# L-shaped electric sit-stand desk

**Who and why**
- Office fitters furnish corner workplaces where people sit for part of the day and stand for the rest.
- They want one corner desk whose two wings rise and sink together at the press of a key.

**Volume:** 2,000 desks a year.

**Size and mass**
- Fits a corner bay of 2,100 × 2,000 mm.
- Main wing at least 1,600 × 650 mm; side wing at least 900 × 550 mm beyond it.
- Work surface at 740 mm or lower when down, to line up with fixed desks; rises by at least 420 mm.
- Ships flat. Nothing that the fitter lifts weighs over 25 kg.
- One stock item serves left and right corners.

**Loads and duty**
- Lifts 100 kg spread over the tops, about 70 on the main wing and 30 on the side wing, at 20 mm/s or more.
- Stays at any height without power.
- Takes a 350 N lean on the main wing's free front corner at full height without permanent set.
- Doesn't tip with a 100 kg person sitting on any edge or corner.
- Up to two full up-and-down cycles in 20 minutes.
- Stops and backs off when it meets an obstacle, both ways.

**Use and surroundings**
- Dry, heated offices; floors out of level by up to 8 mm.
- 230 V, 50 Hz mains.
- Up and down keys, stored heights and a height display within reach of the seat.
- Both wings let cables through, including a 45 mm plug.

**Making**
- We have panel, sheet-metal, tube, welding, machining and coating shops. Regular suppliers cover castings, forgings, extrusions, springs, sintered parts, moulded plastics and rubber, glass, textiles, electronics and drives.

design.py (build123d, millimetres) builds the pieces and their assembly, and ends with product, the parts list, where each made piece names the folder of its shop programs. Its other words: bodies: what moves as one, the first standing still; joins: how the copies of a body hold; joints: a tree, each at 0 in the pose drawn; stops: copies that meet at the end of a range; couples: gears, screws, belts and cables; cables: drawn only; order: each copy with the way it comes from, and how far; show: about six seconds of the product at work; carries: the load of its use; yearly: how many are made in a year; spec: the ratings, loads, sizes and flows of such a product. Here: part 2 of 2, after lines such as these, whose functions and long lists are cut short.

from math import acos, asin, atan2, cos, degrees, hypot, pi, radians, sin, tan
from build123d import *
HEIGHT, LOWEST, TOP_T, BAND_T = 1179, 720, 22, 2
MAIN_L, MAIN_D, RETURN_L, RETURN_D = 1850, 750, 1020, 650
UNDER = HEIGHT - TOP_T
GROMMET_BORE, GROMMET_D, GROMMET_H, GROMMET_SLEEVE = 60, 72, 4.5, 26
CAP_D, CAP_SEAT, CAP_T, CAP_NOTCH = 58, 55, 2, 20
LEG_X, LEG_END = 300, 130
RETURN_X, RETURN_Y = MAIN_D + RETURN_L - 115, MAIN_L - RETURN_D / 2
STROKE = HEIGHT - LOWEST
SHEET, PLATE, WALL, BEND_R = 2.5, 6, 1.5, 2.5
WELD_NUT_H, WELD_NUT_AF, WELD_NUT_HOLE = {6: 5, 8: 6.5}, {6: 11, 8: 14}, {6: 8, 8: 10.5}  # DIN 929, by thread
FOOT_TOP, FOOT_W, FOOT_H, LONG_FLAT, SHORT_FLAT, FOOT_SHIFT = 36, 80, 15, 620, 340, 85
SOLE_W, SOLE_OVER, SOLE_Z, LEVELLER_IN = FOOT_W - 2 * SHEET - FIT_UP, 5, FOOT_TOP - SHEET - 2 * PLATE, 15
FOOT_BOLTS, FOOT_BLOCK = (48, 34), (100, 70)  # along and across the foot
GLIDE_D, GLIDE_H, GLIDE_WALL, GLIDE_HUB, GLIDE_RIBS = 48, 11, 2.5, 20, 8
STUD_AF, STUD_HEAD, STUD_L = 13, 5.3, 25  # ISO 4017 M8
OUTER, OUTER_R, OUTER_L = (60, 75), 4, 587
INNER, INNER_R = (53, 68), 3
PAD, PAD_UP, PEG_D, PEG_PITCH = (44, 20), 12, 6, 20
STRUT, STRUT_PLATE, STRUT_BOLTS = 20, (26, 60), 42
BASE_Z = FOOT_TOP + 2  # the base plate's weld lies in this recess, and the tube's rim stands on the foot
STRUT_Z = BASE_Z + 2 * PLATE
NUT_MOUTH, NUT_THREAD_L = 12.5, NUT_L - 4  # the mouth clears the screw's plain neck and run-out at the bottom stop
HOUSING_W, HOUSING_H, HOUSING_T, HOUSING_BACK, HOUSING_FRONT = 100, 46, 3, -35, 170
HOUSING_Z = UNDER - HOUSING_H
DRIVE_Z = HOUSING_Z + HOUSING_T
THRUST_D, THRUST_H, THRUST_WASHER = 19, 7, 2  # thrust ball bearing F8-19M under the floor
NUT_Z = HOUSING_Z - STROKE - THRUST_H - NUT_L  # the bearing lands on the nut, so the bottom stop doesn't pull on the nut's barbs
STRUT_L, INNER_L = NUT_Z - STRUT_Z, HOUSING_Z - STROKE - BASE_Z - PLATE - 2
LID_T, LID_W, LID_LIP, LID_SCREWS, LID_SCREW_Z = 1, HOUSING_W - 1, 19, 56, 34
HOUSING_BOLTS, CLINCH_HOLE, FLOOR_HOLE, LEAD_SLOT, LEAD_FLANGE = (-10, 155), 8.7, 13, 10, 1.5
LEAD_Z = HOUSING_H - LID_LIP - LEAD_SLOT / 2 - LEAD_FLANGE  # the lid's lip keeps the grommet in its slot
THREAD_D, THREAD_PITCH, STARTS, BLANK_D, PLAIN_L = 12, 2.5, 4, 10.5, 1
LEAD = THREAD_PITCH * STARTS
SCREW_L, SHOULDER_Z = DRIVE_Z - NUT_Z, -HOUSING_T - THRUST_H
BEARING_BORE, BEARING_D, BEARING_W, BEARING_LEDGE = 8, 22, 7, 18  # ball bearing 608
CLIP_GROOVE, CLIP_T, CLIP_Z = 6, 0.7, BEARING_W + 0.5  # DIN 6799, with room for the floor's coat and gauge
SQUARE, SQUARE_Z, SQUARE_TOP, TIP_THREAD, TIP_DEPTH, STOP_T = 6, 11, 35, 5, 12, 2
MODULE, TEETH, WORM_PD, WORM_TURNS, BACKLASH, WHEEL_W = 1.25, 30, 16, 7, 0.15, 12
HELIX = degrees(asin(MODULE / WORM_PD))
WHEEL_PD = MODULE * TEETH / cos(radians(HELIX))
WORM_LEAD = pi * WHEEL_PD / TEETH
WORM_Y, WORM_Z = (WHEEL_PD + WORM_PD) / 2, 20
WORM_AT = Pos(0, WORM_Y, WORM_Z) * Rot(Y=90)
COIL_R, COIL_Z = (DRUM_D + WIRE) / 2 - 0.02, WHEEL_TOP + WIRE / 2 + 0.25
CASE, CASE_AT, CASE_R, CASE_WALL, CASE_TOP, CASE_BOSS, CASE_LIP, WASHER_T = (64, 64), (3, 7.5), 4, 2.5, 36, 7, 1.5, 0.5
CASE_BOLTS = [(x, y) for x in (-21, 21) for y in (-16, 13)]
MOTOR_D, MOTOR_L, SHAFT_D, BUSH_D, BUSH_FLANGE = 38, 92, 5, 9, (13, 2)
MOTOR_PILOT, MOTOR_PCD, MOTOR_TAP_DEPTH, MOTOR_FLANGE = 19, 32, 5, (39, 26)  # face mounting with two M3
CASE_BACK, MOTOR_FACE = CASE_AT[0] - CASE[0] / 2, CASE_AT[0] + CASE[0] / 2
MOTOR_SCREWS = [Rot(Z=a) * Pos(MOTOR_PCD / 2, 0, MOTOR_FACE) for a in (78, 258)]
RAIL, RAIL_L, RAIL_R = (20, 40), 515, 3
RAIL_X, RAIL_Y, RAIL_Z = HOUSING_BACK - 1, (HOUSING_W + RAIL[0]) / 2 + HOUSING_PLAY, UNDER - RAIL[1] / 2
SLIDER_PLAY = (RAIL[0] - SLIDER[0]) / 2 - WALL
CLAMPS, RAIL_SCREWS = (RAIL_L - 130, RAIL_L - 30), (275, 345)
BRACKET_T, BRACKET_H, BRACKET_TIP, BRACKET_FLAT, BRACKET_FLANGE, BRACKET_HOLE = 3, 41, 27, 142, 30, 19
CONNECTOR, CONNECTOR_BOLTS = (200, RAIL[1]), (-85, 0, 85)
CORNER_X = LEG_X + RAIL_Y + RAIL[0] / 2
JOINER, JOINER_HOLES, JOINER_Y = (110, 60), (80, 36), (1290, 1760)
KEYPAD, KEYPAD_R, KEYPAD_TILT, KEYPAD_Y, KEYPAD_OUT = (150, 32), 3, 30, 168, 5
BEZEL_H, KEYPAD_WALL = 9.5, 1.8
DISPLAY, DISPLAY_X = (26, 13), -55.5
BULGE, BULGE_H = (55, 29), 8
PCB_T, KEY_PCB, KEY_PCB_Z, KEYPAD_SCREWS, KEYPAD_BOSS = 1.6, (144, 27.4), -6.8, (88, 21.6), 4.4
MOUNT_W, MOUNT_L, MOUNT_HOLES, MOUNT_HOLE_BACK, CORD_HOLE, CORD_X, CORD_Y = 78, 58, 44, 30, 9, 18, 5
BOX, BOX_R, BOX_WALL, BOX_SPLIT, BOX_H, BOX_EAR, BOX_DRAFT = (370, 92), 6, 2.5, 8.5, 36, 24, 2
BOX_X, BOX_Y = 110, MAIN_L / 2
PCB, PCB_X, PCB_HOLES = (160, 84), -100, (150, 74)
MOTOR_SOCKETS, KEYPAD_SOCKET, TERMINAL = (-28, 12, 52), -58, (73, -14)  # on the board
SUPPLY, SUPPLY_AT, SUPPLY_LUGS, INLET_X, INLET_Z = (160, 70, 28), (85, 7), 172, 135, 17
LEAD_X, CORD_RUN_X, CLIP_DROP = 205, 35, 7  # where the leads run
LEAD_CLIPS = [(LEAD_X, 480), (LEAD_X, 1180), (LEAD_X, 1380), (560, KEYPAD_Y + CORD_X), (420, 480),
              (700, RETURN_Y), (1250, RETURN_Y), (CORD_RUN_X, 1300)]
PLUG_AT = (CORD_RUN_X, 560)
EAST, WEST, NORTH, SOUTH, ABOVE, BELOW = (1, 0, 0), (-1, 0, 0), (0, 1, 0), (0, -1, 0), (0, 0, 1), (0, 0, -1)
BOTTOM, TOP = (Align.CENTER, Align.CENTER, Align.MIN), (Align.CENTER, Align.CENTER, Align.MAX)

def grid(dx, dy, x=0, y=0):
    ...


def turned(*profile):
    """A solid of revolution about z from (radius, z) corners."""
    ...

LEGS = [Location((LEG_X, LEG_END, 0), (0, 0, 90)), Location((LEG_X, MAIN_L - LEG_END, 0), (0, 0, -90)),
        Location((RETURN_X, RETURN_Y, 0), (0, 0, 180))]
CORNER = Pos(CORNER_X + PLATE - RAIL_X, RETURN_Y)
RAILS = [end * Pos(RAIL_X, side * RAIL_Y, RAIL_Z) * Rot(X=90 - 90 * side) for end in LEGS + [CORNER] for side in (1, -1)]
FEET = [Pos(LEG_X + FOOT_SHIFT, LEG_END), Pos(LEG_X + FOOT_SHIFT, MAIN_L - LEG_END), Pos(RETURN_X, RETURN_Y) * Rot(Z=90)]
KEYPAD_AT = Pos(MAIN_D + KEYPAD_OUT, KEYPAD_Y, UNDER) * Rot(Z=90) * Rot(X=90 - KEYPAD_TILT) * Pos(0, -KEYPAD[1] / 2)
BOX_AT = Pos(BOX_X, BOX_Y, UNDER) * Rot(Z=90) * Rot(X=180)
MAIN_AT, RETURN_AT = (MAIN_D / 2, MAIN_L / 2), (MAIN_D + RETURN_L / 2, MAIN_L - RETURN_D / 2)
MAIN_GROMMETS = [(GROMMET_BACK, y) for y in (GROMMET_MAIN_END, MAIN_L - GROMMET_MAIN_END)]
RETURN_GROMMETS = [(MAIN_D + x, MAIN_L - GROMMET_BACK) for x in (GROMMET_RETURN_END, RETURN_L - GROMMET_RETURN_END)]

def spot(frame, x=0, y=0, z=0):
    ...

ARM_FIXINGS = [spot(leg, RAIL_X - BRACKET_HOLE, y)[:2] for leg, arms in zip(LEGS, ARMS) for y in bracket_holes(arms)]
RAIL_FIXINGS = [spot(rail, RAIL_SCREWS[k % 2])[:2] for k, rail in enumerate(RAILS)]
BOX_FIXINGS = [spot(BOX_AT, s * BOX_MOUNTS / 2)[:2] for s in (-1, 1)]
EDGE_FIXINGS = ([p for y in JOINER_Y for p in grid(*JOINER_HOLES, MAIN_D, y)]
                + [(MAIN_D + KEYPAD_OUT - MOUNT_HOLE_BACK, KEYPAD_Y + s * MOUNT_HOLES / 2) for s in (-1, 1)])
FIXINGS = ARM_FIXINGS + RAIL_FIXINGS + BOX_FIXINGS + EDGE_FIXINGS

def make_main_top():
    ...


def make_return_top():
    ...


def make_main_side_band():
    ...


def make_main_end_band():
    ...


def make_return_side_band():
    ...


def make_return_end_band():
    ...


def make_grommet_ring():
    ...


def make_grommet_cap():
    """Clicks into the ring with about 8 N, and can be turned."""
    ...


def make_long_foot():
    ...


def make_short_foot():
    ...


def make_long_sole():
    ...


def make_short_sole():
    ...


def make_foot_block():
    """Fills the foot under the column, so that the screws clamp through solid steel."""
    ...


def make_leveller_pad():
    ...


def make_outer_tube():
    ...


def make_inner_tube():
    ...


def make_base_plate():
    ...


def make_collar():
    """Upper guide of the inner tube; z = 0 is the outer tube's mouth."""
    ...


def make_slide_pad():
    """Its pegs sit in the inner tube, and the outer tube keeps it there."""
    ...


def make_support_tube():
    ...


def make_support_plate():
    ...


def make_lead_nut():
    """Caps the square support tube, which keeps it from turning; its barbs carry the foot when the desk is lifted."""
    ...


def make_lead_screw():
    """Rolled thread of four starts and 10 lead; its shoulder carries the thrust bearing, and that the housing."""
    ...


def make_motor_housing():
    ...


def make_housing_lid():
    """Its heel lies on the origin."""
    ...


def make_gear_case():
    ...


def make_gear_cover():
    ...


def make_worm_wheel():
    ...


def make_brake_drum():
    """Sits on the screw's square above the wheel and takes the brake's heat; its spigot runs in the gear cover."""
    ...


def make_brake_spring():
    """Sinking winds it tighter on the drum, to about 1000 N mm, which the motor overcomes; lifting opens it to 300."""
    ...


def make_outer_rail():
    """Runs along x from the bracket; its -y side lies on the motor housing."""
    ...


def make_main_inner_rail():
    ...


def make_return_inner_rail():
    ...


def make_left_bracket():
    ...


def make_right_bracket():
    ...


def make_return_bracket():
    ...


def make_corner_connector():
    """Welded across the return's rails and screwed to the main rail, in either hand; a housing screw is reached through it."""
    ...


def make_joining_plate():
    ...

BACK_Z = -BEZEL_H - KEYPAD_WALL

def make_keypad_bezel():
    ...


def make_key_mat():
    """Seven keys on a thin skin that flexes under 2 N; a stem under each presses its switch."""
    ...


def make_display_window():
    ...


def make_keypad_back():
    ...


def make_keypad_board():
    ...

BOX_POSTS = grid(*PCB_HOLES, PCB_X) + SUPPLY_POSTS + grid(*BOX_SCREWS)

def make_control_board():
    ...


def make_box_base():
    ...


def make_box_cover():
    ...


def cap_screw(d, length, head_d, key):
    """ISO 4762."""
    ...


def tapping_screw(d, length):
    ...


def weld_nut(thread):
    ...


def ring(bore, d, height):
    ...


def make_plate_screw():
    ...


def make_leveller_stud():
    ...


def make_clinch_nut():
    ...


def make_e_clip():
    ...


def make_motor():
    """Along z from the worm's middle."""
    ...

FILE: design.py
def make_motor_worm():
    half, tip_r, root_r = WORM_TURNS * WORM_LEAD / 2, WORM_PD / 2 + MODULE, WORM_PD / 2 - 1.25 * MODULE
    gap = lambda r: WORM_LEAD / 4 + (r - WORM_PD / 2) * tan(radians(20))
    with BuildPart() as groove:
        with BuildSketch(Plane.XZ):
            Polygon(*[(r, s * gap(r)) for r, s in ((root_r, -1), (tip_r + 0.2, -1), (tip_r + 0.2, 1), (root_r, 1))], align=None)
        sweep(path=Edge.make_helix(WORM_LEAD, WORM_LEAD, WORM_PD / 2), is_frenet=True)
    end, shoulder = CASE_BACK - 1, CASE_BACK + CASE_WALL + BUSH_FLANGE[1] + 0.6
    with BuildPart() as p:
        add(turned((0, end), (SHAFT_D / 2, end), (SHAFT_D / 2, shoulder), (4, shoulder), (4, -half), (tip_r, -half),
                   (tip_r, half), (4, half), (4, MOTOR_FACE + 30), (0, MOTOR_FACE + 30)))
        for k in range(-WORM_TURNS // 2 - 1, WORM_TURNS // 2 + 2):
            add(Pos(0, 0, k * WORM_LEAD) * groove.part, mode=Mode.SUBTRACT)
    return p.part


def make_worm_bush():
    bore, (d, t) = SHAFT_D / 2 + 0.03, BUSH_FLANGE
    return turned((bore, -3), (BUSH_D / 2, -3), (BUSH_D / 2, 0), (d / 2, 0), (d / 2, t), (bore, t))


def make_lead_grommet():
    r, rim, f = LEAD_SLOT / 2, LEAD_SLOT / 2 + LEAD_FLANGE, LEAD_FLANGE
    return turned((3, f), (rim, f), (rim, 0), (r, 0), (r, -HOUSING_T), (rim, -HOUSING_T), (rim, -HOUSING_T - f), (3, -HOUSING_T - f))


def make_keypad_grommet():
    r, wall = CORD_HOLE / 2, KEYPAD_WALL
    return turned((2, 1.5), (r + 1.5, 1.5), (r + 1.5, 0), (r, 0), (r, -wall), (r + 0.8, -wall), (r, -wall - 1.5), (2, -wall - 1.5))


def make_power_supply():
    with BuildPart() as p:
        Box(*SUPPLY, align=BOTTOM)
        with BuildSketch(Plane.XY.offset(BOX_SPLIT - BOX_WALL)):
            RectangleRounded(SUPPLY_LUGS + 10, 12, 3)
            with GridLocations(SUPPLY_LUGS, 0, 2, 1):
                Circle(1.7, mode=Mode.SUBTRACT)
        extrude(amount=BOX_WALL)
        with BuildSketch(Plane.XZ.offset(-SUPPLY[1] / 2)):  # IEC 60320 C8 inlet
            with Locations((INLET_X - SUPPLY_AT[0], INLET_Z - BOX_WALL)):
                SlotOverall(18, 9)
        extrude(amount=15, mode=Mode.SUBTRACT)
    return p.part


def make_cord_connector():
    """IEC 60320 C7."""
    with BuildPart() as p:
        with BuildSketch(Plane.XZ):
            SlotOverall(18.08, 9.08)
        extrude(amount=15)
        with BuildSketch(Plane.XZ):
            SlotOverall(21, 12)
        extrude(amount=-22)
    return p.part


def make_mains_plug():
    """CEE 7/16, its sleeve on the origin."""
    with BuildPart() as p:
        with BuildSketch(Plane.XZ.offset(10)):
            SlotOverall(35, 13.7)
        extrude(amount=34)
        with BuildSketch(Plane.XZ.offset(44)):
            with GridLocations(19, 0, 2, 1):
                Circle(2)
        extrude(amount=19)
        Cylinder(4.5, 20, rotation=(90, 0, 0))
    return p.part


def make_cable_clip():
    """Sticks under the top; the cables run along y."""
    with BuildPart() as p:
        Box(25, 19, 1.5, align=TOP)
        with BuildSketch(Plane.XZ):
            with Locations((0, -CLIP_DROP)):
                Circle(6)
                Circle(4.5, mode=Mode.SUBTRACT)
            with Locations((0, -CLIP_DROP - 5)):
                Rectangle(5, 4, mode=Mode.SUBTRACT)
        extrude(amount=5, both=True)
    return p.part


if __name__ == "__main__":
    flip, mid = Rot(X=180), UNDER + TOP_T / 2
    drives = [leg * Pos(0, 0, DRIVE_Z) for leg in LEGS]
    housings = [leg * Pos(0, 0, HOUSING_Z) for leg in LEGS]
    worms = [drive * WORM_AT for drive in drives]
    glides = [f * Pos(s * (flat / 2 - LEVELLER_IN), 0) for f, flat in zip(FEET, (LONG_FLAT, LONG_FLAT, SHORT_FLAT)) for s in (-1, 1)]
    faces = [Rot(Z=90 * k) * Pos(0, -INNER[1 - k % 2] / 2, HOUSING_Z - INNER_L + PAD_UP) * Rot(X=90) for k in range(4)]
    rail_sides = [rail * Pos(0, -RAIL[0] / 2) * Rot(X=90) for rail in RAILS]
    grommets = [Pos(*p, HEIGHT) for p in MAIN_GROMMETS] + [Pos(*p, HEIGHT) * Rot(Z=-90) for p in RETURN_GROMMETS]
    connector = Pos(CORNER_X, RETURN_Y, RAIL_Z) * Plane.YZ.location
    slider_y, slider_x = RAIL_Y + SLIDER_PLAY, (CORNER_X + PLATE + RETURN_X - RAIL_X) / 2
    inlet = BOX_AT * Pos(INLET_X, SUPPLY_AT[1] + SUPPLY[1] / 2, INLET_Z)
    clips = [Pos(x, y, UNDER) * Rot(Z=90 if y in (RETURN_Y, KEYPAD_Y + CORD_X) else 0) for x, y in LEAD_CLIPS + [PLUG_AT]]
    top_screws = [(*p, UNDER - BRACKET_T) for p in ARM_FIXINGS] + [(*p, UNDER - SHEET) for p in BOX_FIXINGS + EDGE_FIXINGS]
    m6, tapper = cap_screw(6, 10, 10, 5), tapping_screw(2.9, 9.5)

    def copies(piece, places):
        return [place * piece for place in places]

    assembly = Compound(children=[
        Pos(*MAIN_AT, UNDER) * make_main_top(),  # Main top-1
        Pos(*RETURN_AT, UNDER) * make_return_top(),  # Return top-1
        *copies(make_main_side_band(), [Pos(x, MAIN_AT[1], mid) * Rot(Z=90) for x in (BAND_T / 2, MAIN_D - BAND_T / 2)]),  # Main side band
        *copies(make_main_end_band(), [Pos(MAIN_AT[0], y, mid) for y in (BAND_T / 2, MAIN_L - BAND_T / 2)]),  # Main end band
        *copies(make_return_side_band(), [Pos(RETURN_AT[0], RETURN_AT[1] + s * (RETURN_D - BAND_T) / 2, mid) for s in (-1, 1)]),  # Return side band
        *copies(make_return_end_band(), [Pos(RETURN_AT[0] + s * (RETURN_L - BAND_T) / 2, RETURN_AT[1], mid) * Rot(Z=90) for s in (-1, 1)]),  # Return end band
        *copies(make_grommet_ring(), grommets),  # Grommet ring
        *copies(make_grommet_cap(), [g * Pos(0, 0, GROMMET_H - CAP_T) for g in grommets]),  # Grommet cap
        *copies(make_long_foot(), [f * Pos(0, 0, FOOT_TOP) for f in FEET[:2]]),  # Long foot
        FEET[2] * Pos(0, 0, FOOT_TOP) * make_short_foot(),  # Short foot-1
        *copies(make_long_sole(), [f * Pos(0, 0, SOLE_Z) for f in FEET[:2]]),  # Long sole
        FEET[2] * Pos(0, 0, SOLE_Z) * make_short_sole(),  # Short sole-1
        *copies(make_foot_block(), [leg * Pos(0, 0, SOLE_Z + PLATE) * Rot(Z=90) for leg in LEGS]),  # Foot block
        *copies(weld_nut(8), [g * Pos(0, 0, SOLE_Z) * flip for g in glides]),  # Leveller nut
        *copies(make_leveller_pad(), glides),  # Leveller pad
        *copies(make_leveller_stud(), [g * Pos(0, 0, GLIDE_WALL + STUD_HEAD) * flip for g in glides]),  # Leveller stud

        *copies(cap_screw(6, 20, 10, 5), [leg * Pos(*p, SOLE_Z + PLATE) * flip for leg in LEGS for p in grid(*FOOT_BOLTS[::-1])]),  # Foot screw

        *copies(make_outer_tube(), [leg * Pos(0, 0, FOOT_TOP) for leg in LEGS]),  # Outer tube
        *copies(make_base_plate(), [leg * Pos(0, 0, BASE_Z) for leg in LEGS]),  # Base plate
        *copies(make_support_plate(), [leg * Pos(0, 0, BASE_Z + PLATE) for leg in LEGS]),  # Support plate
        *copies(make_plate_screw(), [leg * Pos(0, s * STRUT_BOLTS / 2, BASE_Z) * flip for leg in LEGS for s in (-1, 1)]),  # Plate screw
        *copies(make_support_tube(), [leg * Pos(0, 0, STRUT_Z) for leg in LEGS]),  # Support tube
        *copies(make_lead_nut(), [leg * Pos(0, 0, NUT_Z) for leg in LEGS]),  # Lead nut
        *copies(make_collar(), [leg * Pos(0, 0, FOOT_TOP + OUTER_L) for leg in LEGS]),  # Collar
        *copies(make_inner_tube(), [h * Pos(0, 0, -INNER_L) for h in housings]),  # Inner tube
        *copies(make_slide_pad(), [leg * face for leg in LEGS for face in faces]),  # Slide pad
        *copies(make_motor_housing(), housings),  # Motor housing
        *copies(make_clinch_nut(), [leg * Pos(x, s * (HOUSING_W / 2 - HOUSING_T), RAIL_Z) * Rot(X=90 * s) for leg in LEGS for s in (1, -1) for x in HOUSING_BOLTS]),  # Clinch nut
        *copies(make_housing_lid(), [h * Pos(HOUSING_FRONT + LID_T, 0, HOUSING_H) for h in housings]),  # Housing lid
        *copies(cap_screw(3, 5, 5.5, 2.5), [h * Pos(HOUSING_FRONT + LID_T, s * LID_SCREWS / 2, LID_SCREW_Z) * Rot(Y=90) for h in housings for s in (-1, 1)]),  # Lid screw
        *copies(make_lead_grommet(), [h * Pos(HOUSING_FRONT, 0, LEAD_Z) * Rot(Y=90) for h in housings]),  # Lead grommet
        *copies(make_lead_screw(), drives),  # Lead screw
        *copies(ring(5.3, 15, STOP_T), [d * Pos(0, 0, -SCREW_L) * flip for d in drives]),  # Stop washer
        *copies(cap_screw(5, 10, 8.5, 4), [d * Pos(0, 0, -SCREW_L - STOP_T) * flip for d in drives]),  # Stop screw
        *copies(ring(BEARING_BORE, THRUST_D, THRUST_H - THRUST_WASHER), [d * Pos(0, 0, SHOULDER_Z) for d in drives]),  # Thrust shaft ring
        *copies(ring(BEARING_BORE + 0.2, THRUST_D, THRUST_WASHER), [h * flip for h in housings]),  # Thrust housing ring
        *copies(ring(BEARING_BORE, 12.5, BEARING_W), drives),  # Bearing inner ring
        *copies(ring(12.6, BEARING_D, BEARING_W), drives),  # Bearing outer ring
        *copies(make_e_clip(), [d * Pos(0, 0, CLIP_Z) for d in drives]),  # E-clip
        *copies(make_gear_case(), drives),  # Gear case
        *copies(make_gear_cover(), drives),  # Gear cover
        *copies(ring(3.2, 7, WASHER_T), [d * Pos(*p, CASE_TOP) for d in drives for p in CASE_BOLTS]),  # Case washer
        *copies(cap_screw(3, 40, 5.5, 2.5), [d * Pos(*p, CASE_TOP + WASHER_T) for d in drives for p in CASE_BOLTS]),  # Case screw
        *copies(make_worm_wheel(), drives),  # Worm wheel
        *copies(make_brake_drum(), drives),  # Brake drum
        *copies(make_brake_spring(), [d * Pos(0, 0, COIL_Z) * Rot(Z=-90) for d in drives]),  # Brake spring
        *copies(make_motor(), worms),  # Motor
        *copies(cap_screw(3, 6, 5.5, 2.5), [w * screw * Pos(0, 0, -CASE_WALL) * flip for w in worms for screw in MOTOR_SCREWS]),  # Motor screw
        *copies(make_motor_worm(), [w * Rot(Z=90) for w in worms]),  # Motor worm
        *copies(make_worm_bush(), [w * Pos(0, 0, CASE_BACK + CASE_WALL + 0.1) for w in worms]),  # Worm bush
        LEGS[0] * Pos(RAIL_X, 0, UNDER) * make_left_bracket(),  # Left bracket-1
        LEGS[1] * Pos(RAIL_X, 0, UNDER) * make_right_bracket(),  # Right bracket-1
        LEGS[2] * Pos(RAIL_X, 0, UNDER) * make_return_bracket(),  # Return bracket-1
        connector * make_corner_connector(),  # Corner connector-1
        *copies(make_outer_rail(), RAILS),  # Outer rail
        *copies(make_main_inner_rail(), [Pos(LEG_X + s * slider_y, MAIN_L / 2, RAIL_Z) * Rot(Z=90) for s in (-1, 1)]),  # Main inner rail
        *copies(make_return_inner_rail(), [Pos(slider_x, RETURN_Y + s * slider_y, RAIL_Z) for s in (-1, 1)]),  # Return inner rail
        *copies(weld_nut(6), [side * Pos(x, 0) for side in rail_sides for x in CLAMPS]),  # Weld nut
        *copies(m6, [side * Pos(x, 0, 10 - WALL - 2 * SLIDER_PLAY) for side in rail_sides for x in CLAMPS]),  # Clamp screw
        *copies(m6, [side * Pos(x - RAIL_X, 0, -WALL) * flip for side in rail_sides[:6] for x in HOUSING_BOLTS]),  # Housing screw
        *copies(m6, [connector * Pos(x, 0, -WALL) * flip for x in CONNECTOR_BOLTS[:2]]),  # Corner screw
        *copies(make_joining_plate(), [Pos(MAIN_D, y, UNDER - SHEET) for y in JOINER_Y]),  # Joining plate
        *copies(tapping_screw(4.8, 19), [Pos(*p) * flip for p in top_screws]),  # Top screw
        *copies(tapping_screw(4.8, 16), [Pos(*p, UNDER - WALL) * flip for p in RAIL_FIXINGS]),  # Rail screw
        KEYPAD_AT * make_keypad_bezel(),  # Keypad bezel-1
        KEYPAD_AT * make_key_mat(),  # Key mat-1
        KEYPAD_AT * Pos(DISPLAY_X, 0) * make_display_window(),  # Display window-1
        KEYPAD_AT * Pos(0, 0, KEY_PCB_Z - PCB_T) * make_keypad_board(),  # Keypad board-1
        KEYPAD_AT * make_keypad_back(),  # Keypad back-1
        KEYPAD_AT * Pos(CORD_X, CORD_Y, BACK_Z - BULGE_H) * flip * make_keypad_grommet(),  # Keypad grommet-1
        *copies(tapping_screw(2.2, 9.5), [KEYPAD_AT * Pos(*p, BACK_Z) * flip for p in grid(*KEYPAD_SCREWS)]),  # Keypad screw
        BOX_AT * make_box_base(),  # Box base-1
        BOX_AT * make_box_cover(),  # Box cover-1
        BOX_AT * Pos(PCB_X, 0, BOX_SPLIT) * make_control_board(),  # Control board-1
        BOX_AT * Pos(*SUPPLY_AT, BOX_WALL) * make_power_supply(),  # Power supply-1
        *copies(tapping_screw(2.9, 8), [BOX_AT * Pos(*p, BOX_SPLIT + PCB_T) for p in BOX_POSTS[:4]]),  # Board screw
        *copies(tapper, [BOX_AT * Pos(*p, BOX_SPLIT + BOX_WALL) for p in BOX_POSTS[4:]]),  # Box screw
        inlet * make_cord_connector(),  # Cord connector-1
        Pos(*PLUG_AT, UNDER - CLIP_DROP) * make_mains_plug(),  # Mains plug-1
        *copies(make_cable_clip(), clips),  # Cable clip
    ])


# ---------------------------------------------------------------- product

SILVER, STEEL, ACETAL, BLACK = "#b9bcbc paint", "mild steel S235", "acetal (POM)", "black plastic"
MADE = [
    (["Main top", "Return top"], "MDF", "#f6f8fc plastic"),  # the board is bought melamine-faced
    (["Main side band", "Main end band", "Return side band", "Return end band"], "ABS", "oak"),
    (["Grommet ring", "Grommet cap"], "ABS", "#b8bcc4 plastic"),
    (["Long foot", "Short foot", "Long sole", "Short sole", "Foot block", "Outer tube", "Base plate", "Inner tube", "Motor housing",
      "Left bracket", "Right bracket", "Return bracket", "Corner connector", "Outer rail", "Main inner rail", "Return inner rail",
      "Joining plate"], STEEL, SILVER),
    (["Housing lid"], "steel DC01", SILVER),
    (["Support tube", "Support plate"], STEEL, "zinc steel"),
    (["Lead screw"], "steel C45", "blackened steel"),
    (["Brake drum"], "sintered bronze", "bronze"),
    (["Brake spring"], "spring steel", "steel"),
    (["Collar"], ACETAL, BLACK),
    (["Slide pad", "Lead nut", "Worm wheel"], ACETAL, "white plastic"),
    (["Gear case", "Gear cover"], "PA6-GF30", BLACK),
    (["Leveller pad"], "PA6", BLACK),
    (["Keypad bezel"], "PC-ABS", "#85858c plastic"),
    (["Keypad back"], "PC-ABS", "#9a9a9c plastic"),
    (["Key mat"], "silicone", "black rubber"),
    (["Display window"], "PC", "#1c1c20 plastic"),
    (["Box base", "Box cover"], "PC-ABS V0", BLACK),
    (["Keypad board", "Control board"], "FR4", "green plastic"),
]
MOTOR = "DC motor 24 V 80 W 4500 rpm, 10% duty, with worm shaft, thermal switch, two Hall sensors and six-core lead"
THRUST = "thrust ball bearing F8-19M, 8 x 19 x 7"
PATCHED = {  # bought with a polyamide patch on the thread (DIN 267-28), as the motors shake them and most clamp only thin walls
    "Foot screw": "ISO4762 M6x20", "Clamp screw": "ISO4762 M6x10", "Housing screw": "ISO4762 M6x10", "Corner screw": "ISO4762 M6x10",
    "Stop screw": "ISO4762 M5x10", "Case screw": "ISO4762 M3x40", "Plate screw": "ISO10642 M6x12", "Motor screw": "ISO4762 M3x6",
    "Lid screw": "ISO4762 M3x5",
}
BOUGHT = {name: f"{size} with thread lock patch" for name, size in PATCHED.items()} | {
    "Leveller stud": "ISO4017 M8x25", "Clinch nut": "CLINCH M6", "E-clip": "DIN6799 6", "Case washer": "ISO7089 M3",
    "Bearing inner ring": "BEARING 608", "Bearing outer ring": "BEARING 608",
    "Top screw": "TAPPING 4.8x19", "Rail screw": "TAPPING 4.8x16", "Box screw": "TAPPING 2.9x9.5",
    "Board screw": "TAPPING 2.9x8", "Keypad screw": "TAPPING 2.2x9.5",
}
UNITS = {
    "Motor": (MOTOR, "steel", "zinc steel", 420),
    "Motor worm": (MOTOR, "steel", "steel", 65),
    "Thrust shaft ring": (THRUST, "steel", "steel", 5),  # with balls and cage
    "Thrust housing ring": (THRUST, "steel", "steel", 3),
    "Worm bush": ("flanged sintered bronze bush 5 x 9 x 5, flange 13 x 2", "bronze", "bronze", 2),
    "Stop washer": ("DIN 7349 thick washer M5", "steel", "zinc steel", 2.4),
    "Weld nut": ("DIN 929 weld nut M6", STEEL, SILVER, 3),
    "Leveller nut": ("DIN 929 weld nut M8", STEEL, SILVER, 6),
    "Lead grommet": ("strain-relief grommet for a 6 mm cable", "rubber", "black rubber", 1),
    "Keypad grommet": ("strain-relief grommet for a 4 mm cable", "rubber", "black rubber", 0.3),
    "Power supply": ("enclosed class II power supply 230 V to 24 V 400 W, 10% duty, with fuse, current limit, thermal cut-out and IEC C8 inlet", "PC", BLACK, 520),
    "Cord connector": ("IEC C7 connector of the mains cord 230 V 2.5 A", "PVC", BLACK, 10),
    "Mains plug": ("CEE 7/16 mains plug of the cord 230 V 2.5 A", "PVC", BLACK, 20),
    "Cable clip": ("self-adhesive cable clip 9 mm", "PA6", BLACK, 1),
}
pieces = {name: {"folder": name.lower().replace(" ", "_"), "material": material, "finish": finish} for names, material, finish in MADE for name in names}
pieces |= {name: {"bought": size} for name, size in BOUGHT.items()}
pieces |= {name: dict(zip(("bought", "material", "finish", "grams"), unit)) for name, unit in UNITS.items()}
pieces["Brake spring"]["flexible"] = True
for name, thread, pitch in (("Weld nut", 6, 1), ("Leveller nut", 8, 1.25)):
    pieces[name]["threads"] = [{"male": False, "d": thread, "pitch": pitch, "from": [0, 0, 0], "to": [0, 0, WELD_NUT_H[thread]]}]
pieces["Motor"]["threads"] = [{"male": False, "d": 3, "pitch": 0.5, "from": spot(at), "to": spot(at, z=MOTOR_TAP_DEPTH)} for at in MOTOR_SCREWS]
pieces["Lead screw"]["threads"] = [{"male": True, "d": THREAD_D, "pitch": THREAD_PITCH, "from": [0, 0, SHOULDER_Z - PLAIN_L], "to": [0, 0, -SCREW_L]}]
pieces["Lead nut"]["threads"] = [{"male": False, "d": THREAD_D, "pitch": THREAD_PITCH, "from": [0, 0, 0], "to": [0, 0, NUT_THREAD_L]}]


def each(piece, count, group=1):
    """The copies of a piece in the group-th set of that many."""
    return [f"{piece}-{(group - 1) * count + k + 1}" for k in range(count)]


def put(copies, way=None, travel=30, **more):
    return {"put": [copies] if isinstance(copies, str) else copies, **({"from": list(way), "travel": travel} if way else {}), **more}


def way(frame, x=0, y=0, z=0):
    return [round(a - b, 6) for a, b in zip(spot(frame, x, y, z), spot(frame))]


COLUMNS = (1, 2, 3)
COVERS, SOLES = ["Long foot-1", "Long foot-2", "Short foot-1"], ["Long sole-1", "Long sole-2", "Short sole-1"]
ENDS = ["Left bracket-1", "Right bracket-1", "Return bracket-1", "Corner connector-1"]
standing, turning, joins, joints, couples, stops, order = [], {}, [], [], [], [], []

for n, end, frame in zip((1, 2, 3, 4), ENDS, LEGS + [CORNER]):  # nuts projection-welded; rails MIG-welded in a jig, round a gauge that leaves the housing its play
    steps = []
    for r, side in ((2 * n - 1, 1), (2 * n, -1)):
        joins += [[f"Outer rail-{r}", other, "weld"] for other in [end] + each("Weld nut", 2, r)]
        order.append({"group": f"rail {r}", "steps": [put(f"Outer rail-{r}"), put(each("Weld nut", 2, r), way(frame, y=-side))]})
        steps.append(put(f"@rail {r}", way(frame, x=1)))
    order.append({"group": f"end frame {n}", "steps": [put(end)] + steps})

for n, leg, outer, cover, plate in zip(COLUMNS, LEGS, each("Outer tube", 3), COVERS, SOLES):
    pads, glides, studs = each("Slide pad", 4, n), each("Leveller pad", 2, n), each("Leveller stud", 2, n)
    nuts, bolts, stud_nuts = each("Clinch nut", 4, n), each("Housing screw", 4, n), each("Leveller nut", 2, n)
    standing += [outer, cover, plate, *glides, *studs, *stud_nuts, *each("Foot screw", 4, n), *each("Plate screw", 2, n),
                 *[f"{p}-{n}" for p in ("Foot block", "Base plate", "Support plate", "Support tube", "Lead nut", "Collar")]]
    turning[f"spindle {n}"] = [f"{p}-{n}" for p in ("Lead screw", "Worm wheel", "Brake drum", "Bearing inner ring", "Thrust shaft ring", "E-clip",
                                                   "Stop washer", "Stop screw")]
    turning[f"rotor {n}"] = [f"Motor worm-{n}"]
    joins += [*[[p, plate, "weld"] for p in (cover, f"Foot block-{n}", *stud_nuts)],
              [outer, f"Base plate-{n}", "weld"], [f"Support tube-{n}", f"Support plate-{n}", "weld"],
              [f"Inner tube-{n}", f"Motor housing-{n}", "weld"], [f"Collar-{n}", outer, "snap"], [f"Lead nut-{n}", f"Support tube-{n}", "snap"],
              *[[a, b, "overmould"] for a, b in zip(glides, studs)],
              *[[p, f"Motor housing-{n}", "press"] for p in nuts], [f"Bearing inner ring-{n}", f"Lead screw-{n}", "press"]]
    joints += [{"name": f"motor {n}", "type": "hinge", "on": "desk", "moves": f"rotor {n}", "at": spot(leg, 0, WORM_Y, DRIVE_Z + WORM_Z),
                "axis": way(leg, x=1)},
               {"name": f"screw {n}", "type": "hinge", "on": "desk", "moves": f"spindle {n}", "at": spot(leg, z=DRIVE_Z), "axis": ABOVE,
                "holds_by": [f"Brake spring-{n}", f"Brake drum-{n}"]}]
    stops += [{"joint": "lift", "at": 0, "between": [f"Stop washer-{n}", f"Lead nut-{n}"]},
              {"joint": "lift", "at": -STROKE, "between": [f"Thrust shaft ring-{n}", f"Lead nut-{n}"]}]
    order += [
        # each pad is moulded round its stud, not pushed on
        *[{"group": glide, "steps": [put(stud), put(glide, BELOW)]} for glide, stud in zip(glides, studs)],
        {"group": f"sole {n}", "steps": [put(plate), put(stud_nuts, BELOW), put(f"Foot block-{n}", ABOVE)]},
        {"group": f"foot {n}", "steps": [put(cover), put(f"@sole {n}", BELOW), *[put(f"@{glide}", BELOW) for glide in glides]]},
        {"group": f"outer {n}", "steps": [put(outer), put(f"Base plate-{n}", BELOW)]},
        {"group": f"support {n}", "steps": [put(f"Support tube-{n}"), put(f"Support plate-{n}", BELOW)]},
        {"group": f"shaft {n}", "steps": [
            put(f"Lead screw-{n}"), put(f"Lead nut-{n}", BELOW, 80), put(f"Stop washer-{n}", BELOW), put(f"Stop screw-{n}", BELOW),
            put(f"@support {n}", BELOW, 80), put([f"Thrust shaft ring-{n}", f"Thrust housing ring-{n}"], ABOVE, 55)]},
        {"group": f"case {n}", "steps": [put(f"Gear case-{n}"), put(f"@motor {n}", way(leg, x=1), 75), put(each("Motor screw", 2, n), way(leg, x=-1), 75)]},
        {"group": f"leg {n}", "steps": [
            put(f"Motor housing-{n}"), put(nuts[:2], way(leg, y=-1), 10), put(nuts[2:], way(leg, y=1), 10), put(f"Inner tube-{n}", BELOW),
            put(f"@shaft {n}", BELOW, INNER_L + 50), put([f"Bearing inner ring-{n}", f"Bearing outer ring-{n}"], ABOVE, 50),
            put(f"E-clip-{n}", path=[way(leg, x=-15), way(leg, z=40)]),
            # the gearbox is built up open, on its screw
            put(f"@case {n}", ABOVE, 60), put(f"Lead grommet-{n}", ABOVE, 40),
            put(f"Worm wheel-{n}", ABOVE, 40, lead=pi * WHEEL_PD / tan(radians(HELIX)), at=spot(leg, z=DRIVE_Z)),
            *[put(f"{p}-{n}", ABOVE) for p in ("Brake drum", "Brake spring", "Gear cover")],
            put(each("Case washer", 4, n), ABOVE), put(each("Case screw", 4, n), ABOVE, 60),
            put(f"Housing lid-{n}", ABOVE), put(each("Lid screw", 2, n), way(leg, x=1)),
            put(f"Collar-{n}", BELOW, OUTER_L + 20), *[put(pad, way(leg * Rot(Z=90 * k), y=-1)) for k, pad in enumerate(pads)],
            put(f"@outer {n}", BELOW, OUTER_L + 20), put(each("Plate screw", 2, n), BELOW),
            put(f"@foot {n}", BELOW), put(each("Foot screw", 4, n), BELOW),
            put(f"@end frame {n}", ABOVE, 60), put(bolts[:2], way(leg, y=1)), put(bolts[2:], way(leg, y=-1))]}]
    order.insert(0, {"group": f"motor {n}", "steps": [put([f"Motor-{n}", f"Motor worm-{n}"]), put(f"Worm bush-{n}", way(leg, x=-1))]})

TURNS = 360 * TEETH / LEAD
joints.insert(0, {"name": "lift", "type": "slide", "on": "base", "moves": "desk", "at": spot(LEGS[0], z=NUT_Z), "axis": ABOVE,
                  "range": [-STROKE, 0], "holds_by": ["Worm wheel-1", "Motor worm-1"]})
joints[1]["range"] = [-STROKE * TURNS, 0]

couples += [{"follows": "screw 1", "drive": "motor 1", "ratio": 1 / TEETH, "between": ["Worm wheel-1", "Motor worm-1"]},
            {"follows": "lift", "drive": "screw 1", "ratio": LEAD / 360, "starts": STARTS, "between": ["Lead nut-1", "Lead screw-1"]}]
for n in (2, 3):
    couples += [{"follows": f"screw {n}", "drive": "lift", "ratio": 360 / LEAD, "starts": STARTS, "between": [f"Lead screw-{n}", f"Lead nut-{n}"]},
                {"follows": f"motor {n}", "drive": f"screw {n}", "ratio": TEETH, "between": [f"Motor worm-{n}", f"Worm wheel-{n}"]}]

for name in ("Main", "Return"):
    bands = each(f"{name} side band", 2) + each(f"{name} end band", 2)
    sides = [WEST, EAST, SOUTH, NORTH]
    sides = sides if name == "Main" else sides[2:] + sides[:2]
    joins += [[b, f"{name} top-1", "glue"] for b in bands]
    order.append({"group": f"{name} panel", "steps": [put(f"{name} top-1"), *[put(b, s) for b, s in zip(bands[::-1], sides[::-1])]]})
CLIPS = each("Cable clip", len(LEAD_CLIPS) + 1)
joins += [[f"Grommet ring-{n}", "Main top-1" if n < 3 else "Return top-1", "snap"] for n in (1, 2, 3, 4)]
joins += [[f"Grommet cap-{n}", f"Grommet ring-{n}", "snap"] for n in (1, 2, 3, 4)]
joins += [[clip, "Main top-1" if x < MAIN_D else "Return top-1", "glue"] for clip, (x, _) in zip(CLIPS, LEAD_CLIPS + [PLUG_AT])]
joins += [["Display window-1", "Keypad bezel-1", "glue"], ["Keypad grommet-1", "Keypad back-1", "snap"],
          ["Cord connector-1", "Power supply-1", "press"],  # plugged in by hand and held by its contacts
          ["Mains plug-1", CLIPS[-1], "clamp"]]
BEHIND = way(KEYPAD_AT, z=-1)
order += [
    {"group": "back with lead", "steps": [put("Keypad back-1"), put("Keypad grommet-1", BEHIND)]},  # its plug goes in before the back is shut
    {"group": "keypad", "steps": [put("Keypad bezel-1"), *[put(p, BEHIND) for p in ("Display window-1", "Key mat-1", "Keypad board-1", "@back with lead")],
                                  put(each("Keypad screw", 4), BEHIND)]},
    {"group": "control box", "steps": [put("Box base-1"), put("Control board-1", BELOW), put(each("Board screw", 4), BELOW), put("Power supply-1", BELOW, 40),
                                       put(each("Box screw", 6)[:2], BELOW, 40), put("Box cover-1", BELOW, 40), put(each("Box screw", 6)[2:], BELOW, 40)]},
    put("@leg 1"), put(each("Main inner rail", 2), NORTH, 220), put("@leg 2", NORTH, 220),
    put("@end frame 4", EAST, 40), put(each("Corner screw", 2), WEST, 35),
    put(each("Return inner rail", 2), EAST, 220), put("@leg 3", EAST, 220),
    *[put(each("Clamp screw", 2, r), way(rail, y=-1), 15) for r, rail in enumerate(RAILS, 1)],
    put("@Main panel", ABOVE), put("@Return panel", ABOVE), put(each("Joining plate", 2), BELOW), put("@control box", BELOW, 50),
    put("@keypad", BELOW, 50), put(each("Top screw", len(FIXINGS) - len(RAIL_FIXINGS)), BELOW, 100), put(each("Rail screw", len(RAIL_FIXINGS)), BELOW, 70),
    put(CLIPS, BELOW), put("Cord connector-1", EAST, 20), put("Mains plug-1", SOUTH),
    put(each("Grommet ring", 4), ABOVE, 40), put(each("Grommet cap", 4), ABOVE)]

LOW = UNDER - RAIL[1] - 12  # where leads pass under the rails


def cable(d, *points, finish="black rubber"):
    return {"d": d, "finish": finish, "through": [["desk", list(at), list(heading)] for at, heading in points]}


def clipped(k, heading):
    return (*LEAD_CLIPS[k], UNDER - CLIP_DROP), heading


def from_motor(leg):
    return [(spot(leg, MOTOR_FACE + MOTOR_L, WORM_Y, DRIVE_Z + WORM_Z), way(leg, x=1)), (spot(leg, HOUSING_FRONT, 0, HOUSING_Z + LEAD_Z), way(leg, x=1))]


def into_socket(x, z=5):
    return spot(BOX_AT, PCB_X + x, PCB[1] / 2 - 1, BOX_SPLIT + PCB_T + z), WEST


cables = [
    cable(6, *from_motor(LEGS[0]), ((LEG_X - RAIL_Y, 380, LOW), (-1, 1, 0)), clipped(0, NORTH), ((LEAD_X, 740, RAIL_Z), NORTH), into_socket(MOTOR_SOCKETS[0])),
    cable(6, *from_motor(LEGS[1]), ((LEG_X - RAIL_Y, 1480, LOW), (-1, -1, 0)), clipped(2, SOUTH), ((LEAD_X + 8, 1100, RAIL_Z), SOUTH),
          ((LEAD_X + 8, 900, RAIL_Z), SOUTH), into_socket(MOTOR_SOCKETS[1])),
    cable(6, *from_motor(LEGS[2]), clipped(6, WEST), clipped(5, WEST), ((CORNER_X + 30, RETURN_Y - 10, LOW), WEST), ((LEG_X - RAIL_Y, 1340, LOW), (-1, -2, 0)),
          clipped(1, SOUTH), ((LEAD_X, 1080, LOW + 20), SOUTH), ((LEAD_X - 5, 940, LOW + 20), SOUTH), into_socket(MOTOR_SOCKETS[2])),
    cable(4, (spot(KEYPAD_AT, CORD_X, CORD_Y, KEY_PCB_Z - PCB_T - 4), BEHIND), (spot(KEYPAD_AT, CORD_X, CORD_Y, BACK_Z - BULGE_H - 2), BEHIND),
          clipped(3, WEST), clipped(4, NORTH), ((CORNER_X, 660, LOW), (-2, 1, 0)), ((LEG_X - RAIL_Y, 730, LOW), (-2, 1, 0)), into_socket(KEYPAD_SOCKET, 3)),
    cable(5, (spot(BOX_AT, INLET_X, SUPPLY_AT[1] + SUPPLY[1] / 2 + 22, INLET_Z), EAST), ((LEAD_X - 15, 1130, RAIL_Z), NORTH),
          ((BOX_X, 1380, RAIL_Z), WEST), clipped(7, SOUTH), ((PLUG_AT[0], PLUG_AT[1] + 10, UNDER - CLIP_DROP), SOUTH)),
    *[cable(2.5, (spot(BOX_AT, SUPPLY_AT[0] - SUPPLY[0] / 2, TERMINAL[1] + s * 2.54, 15), SOUTH),
            (spot(BOX_AT, PCB_X + TERMINAL[0] + 2, TERMINAL[1] + s * 2.54, 15), SOUTH), finish=f"{colour} plastic") for s, colour in ((1, "red"), (-1, "black"))]]

product = {
    "name": "L-shaped electric sit-stand desk", "yearly": 2000, "pieces": pieces,
    "bodies": {"base": standing, "desk": [], **turning},
    "joins": joins, "joints": joints, "couples": couples, "stops": stops, "cables": cables, "order": order,
    "show": [{"move": {"motor 1": to * TURNS}, "seconds": 3} for to in (-STROKE, 0)],
    "carries": [{"on": ["Main top-1"], "newtons": 700}, {"on": ["Return top-1"], "newtons": 300}],
    "spec": {"size": [MAIN_D + RETURN_L, MAIN_L, HEIGHT + GROMMET_H], "volts": 230, "watts": 400,
             # one of three columns, which share the load; the controller is to stop a motor at 5 A, and all three at a jolt or tilt
             "work": [{"drive": "motor 1", "by": "motor", "out": "lift", "travel": STROKE, "newtons": 700, "rated": 170}],
             "loads": [{"on": "Main top-1", "newtons": 400, "way": BELOW, "at": [MAIN_D - 20, LEG_END, HEIGHT]},
                       {"on": "Keypad back-1", "newtons": 100, "way": BELOW, "at": spot(KEYPAD_AT, z=-BEZEL_H)}]},
}


def named(steps):
    return [c for step in steps for c in (named(step["steps"]) if "group" in step else step["put"]) if c[0] != "@"]


product["bodies"]["desk"] = [c for c in named(order) if c not in standing + sum(turning.values(), [])]
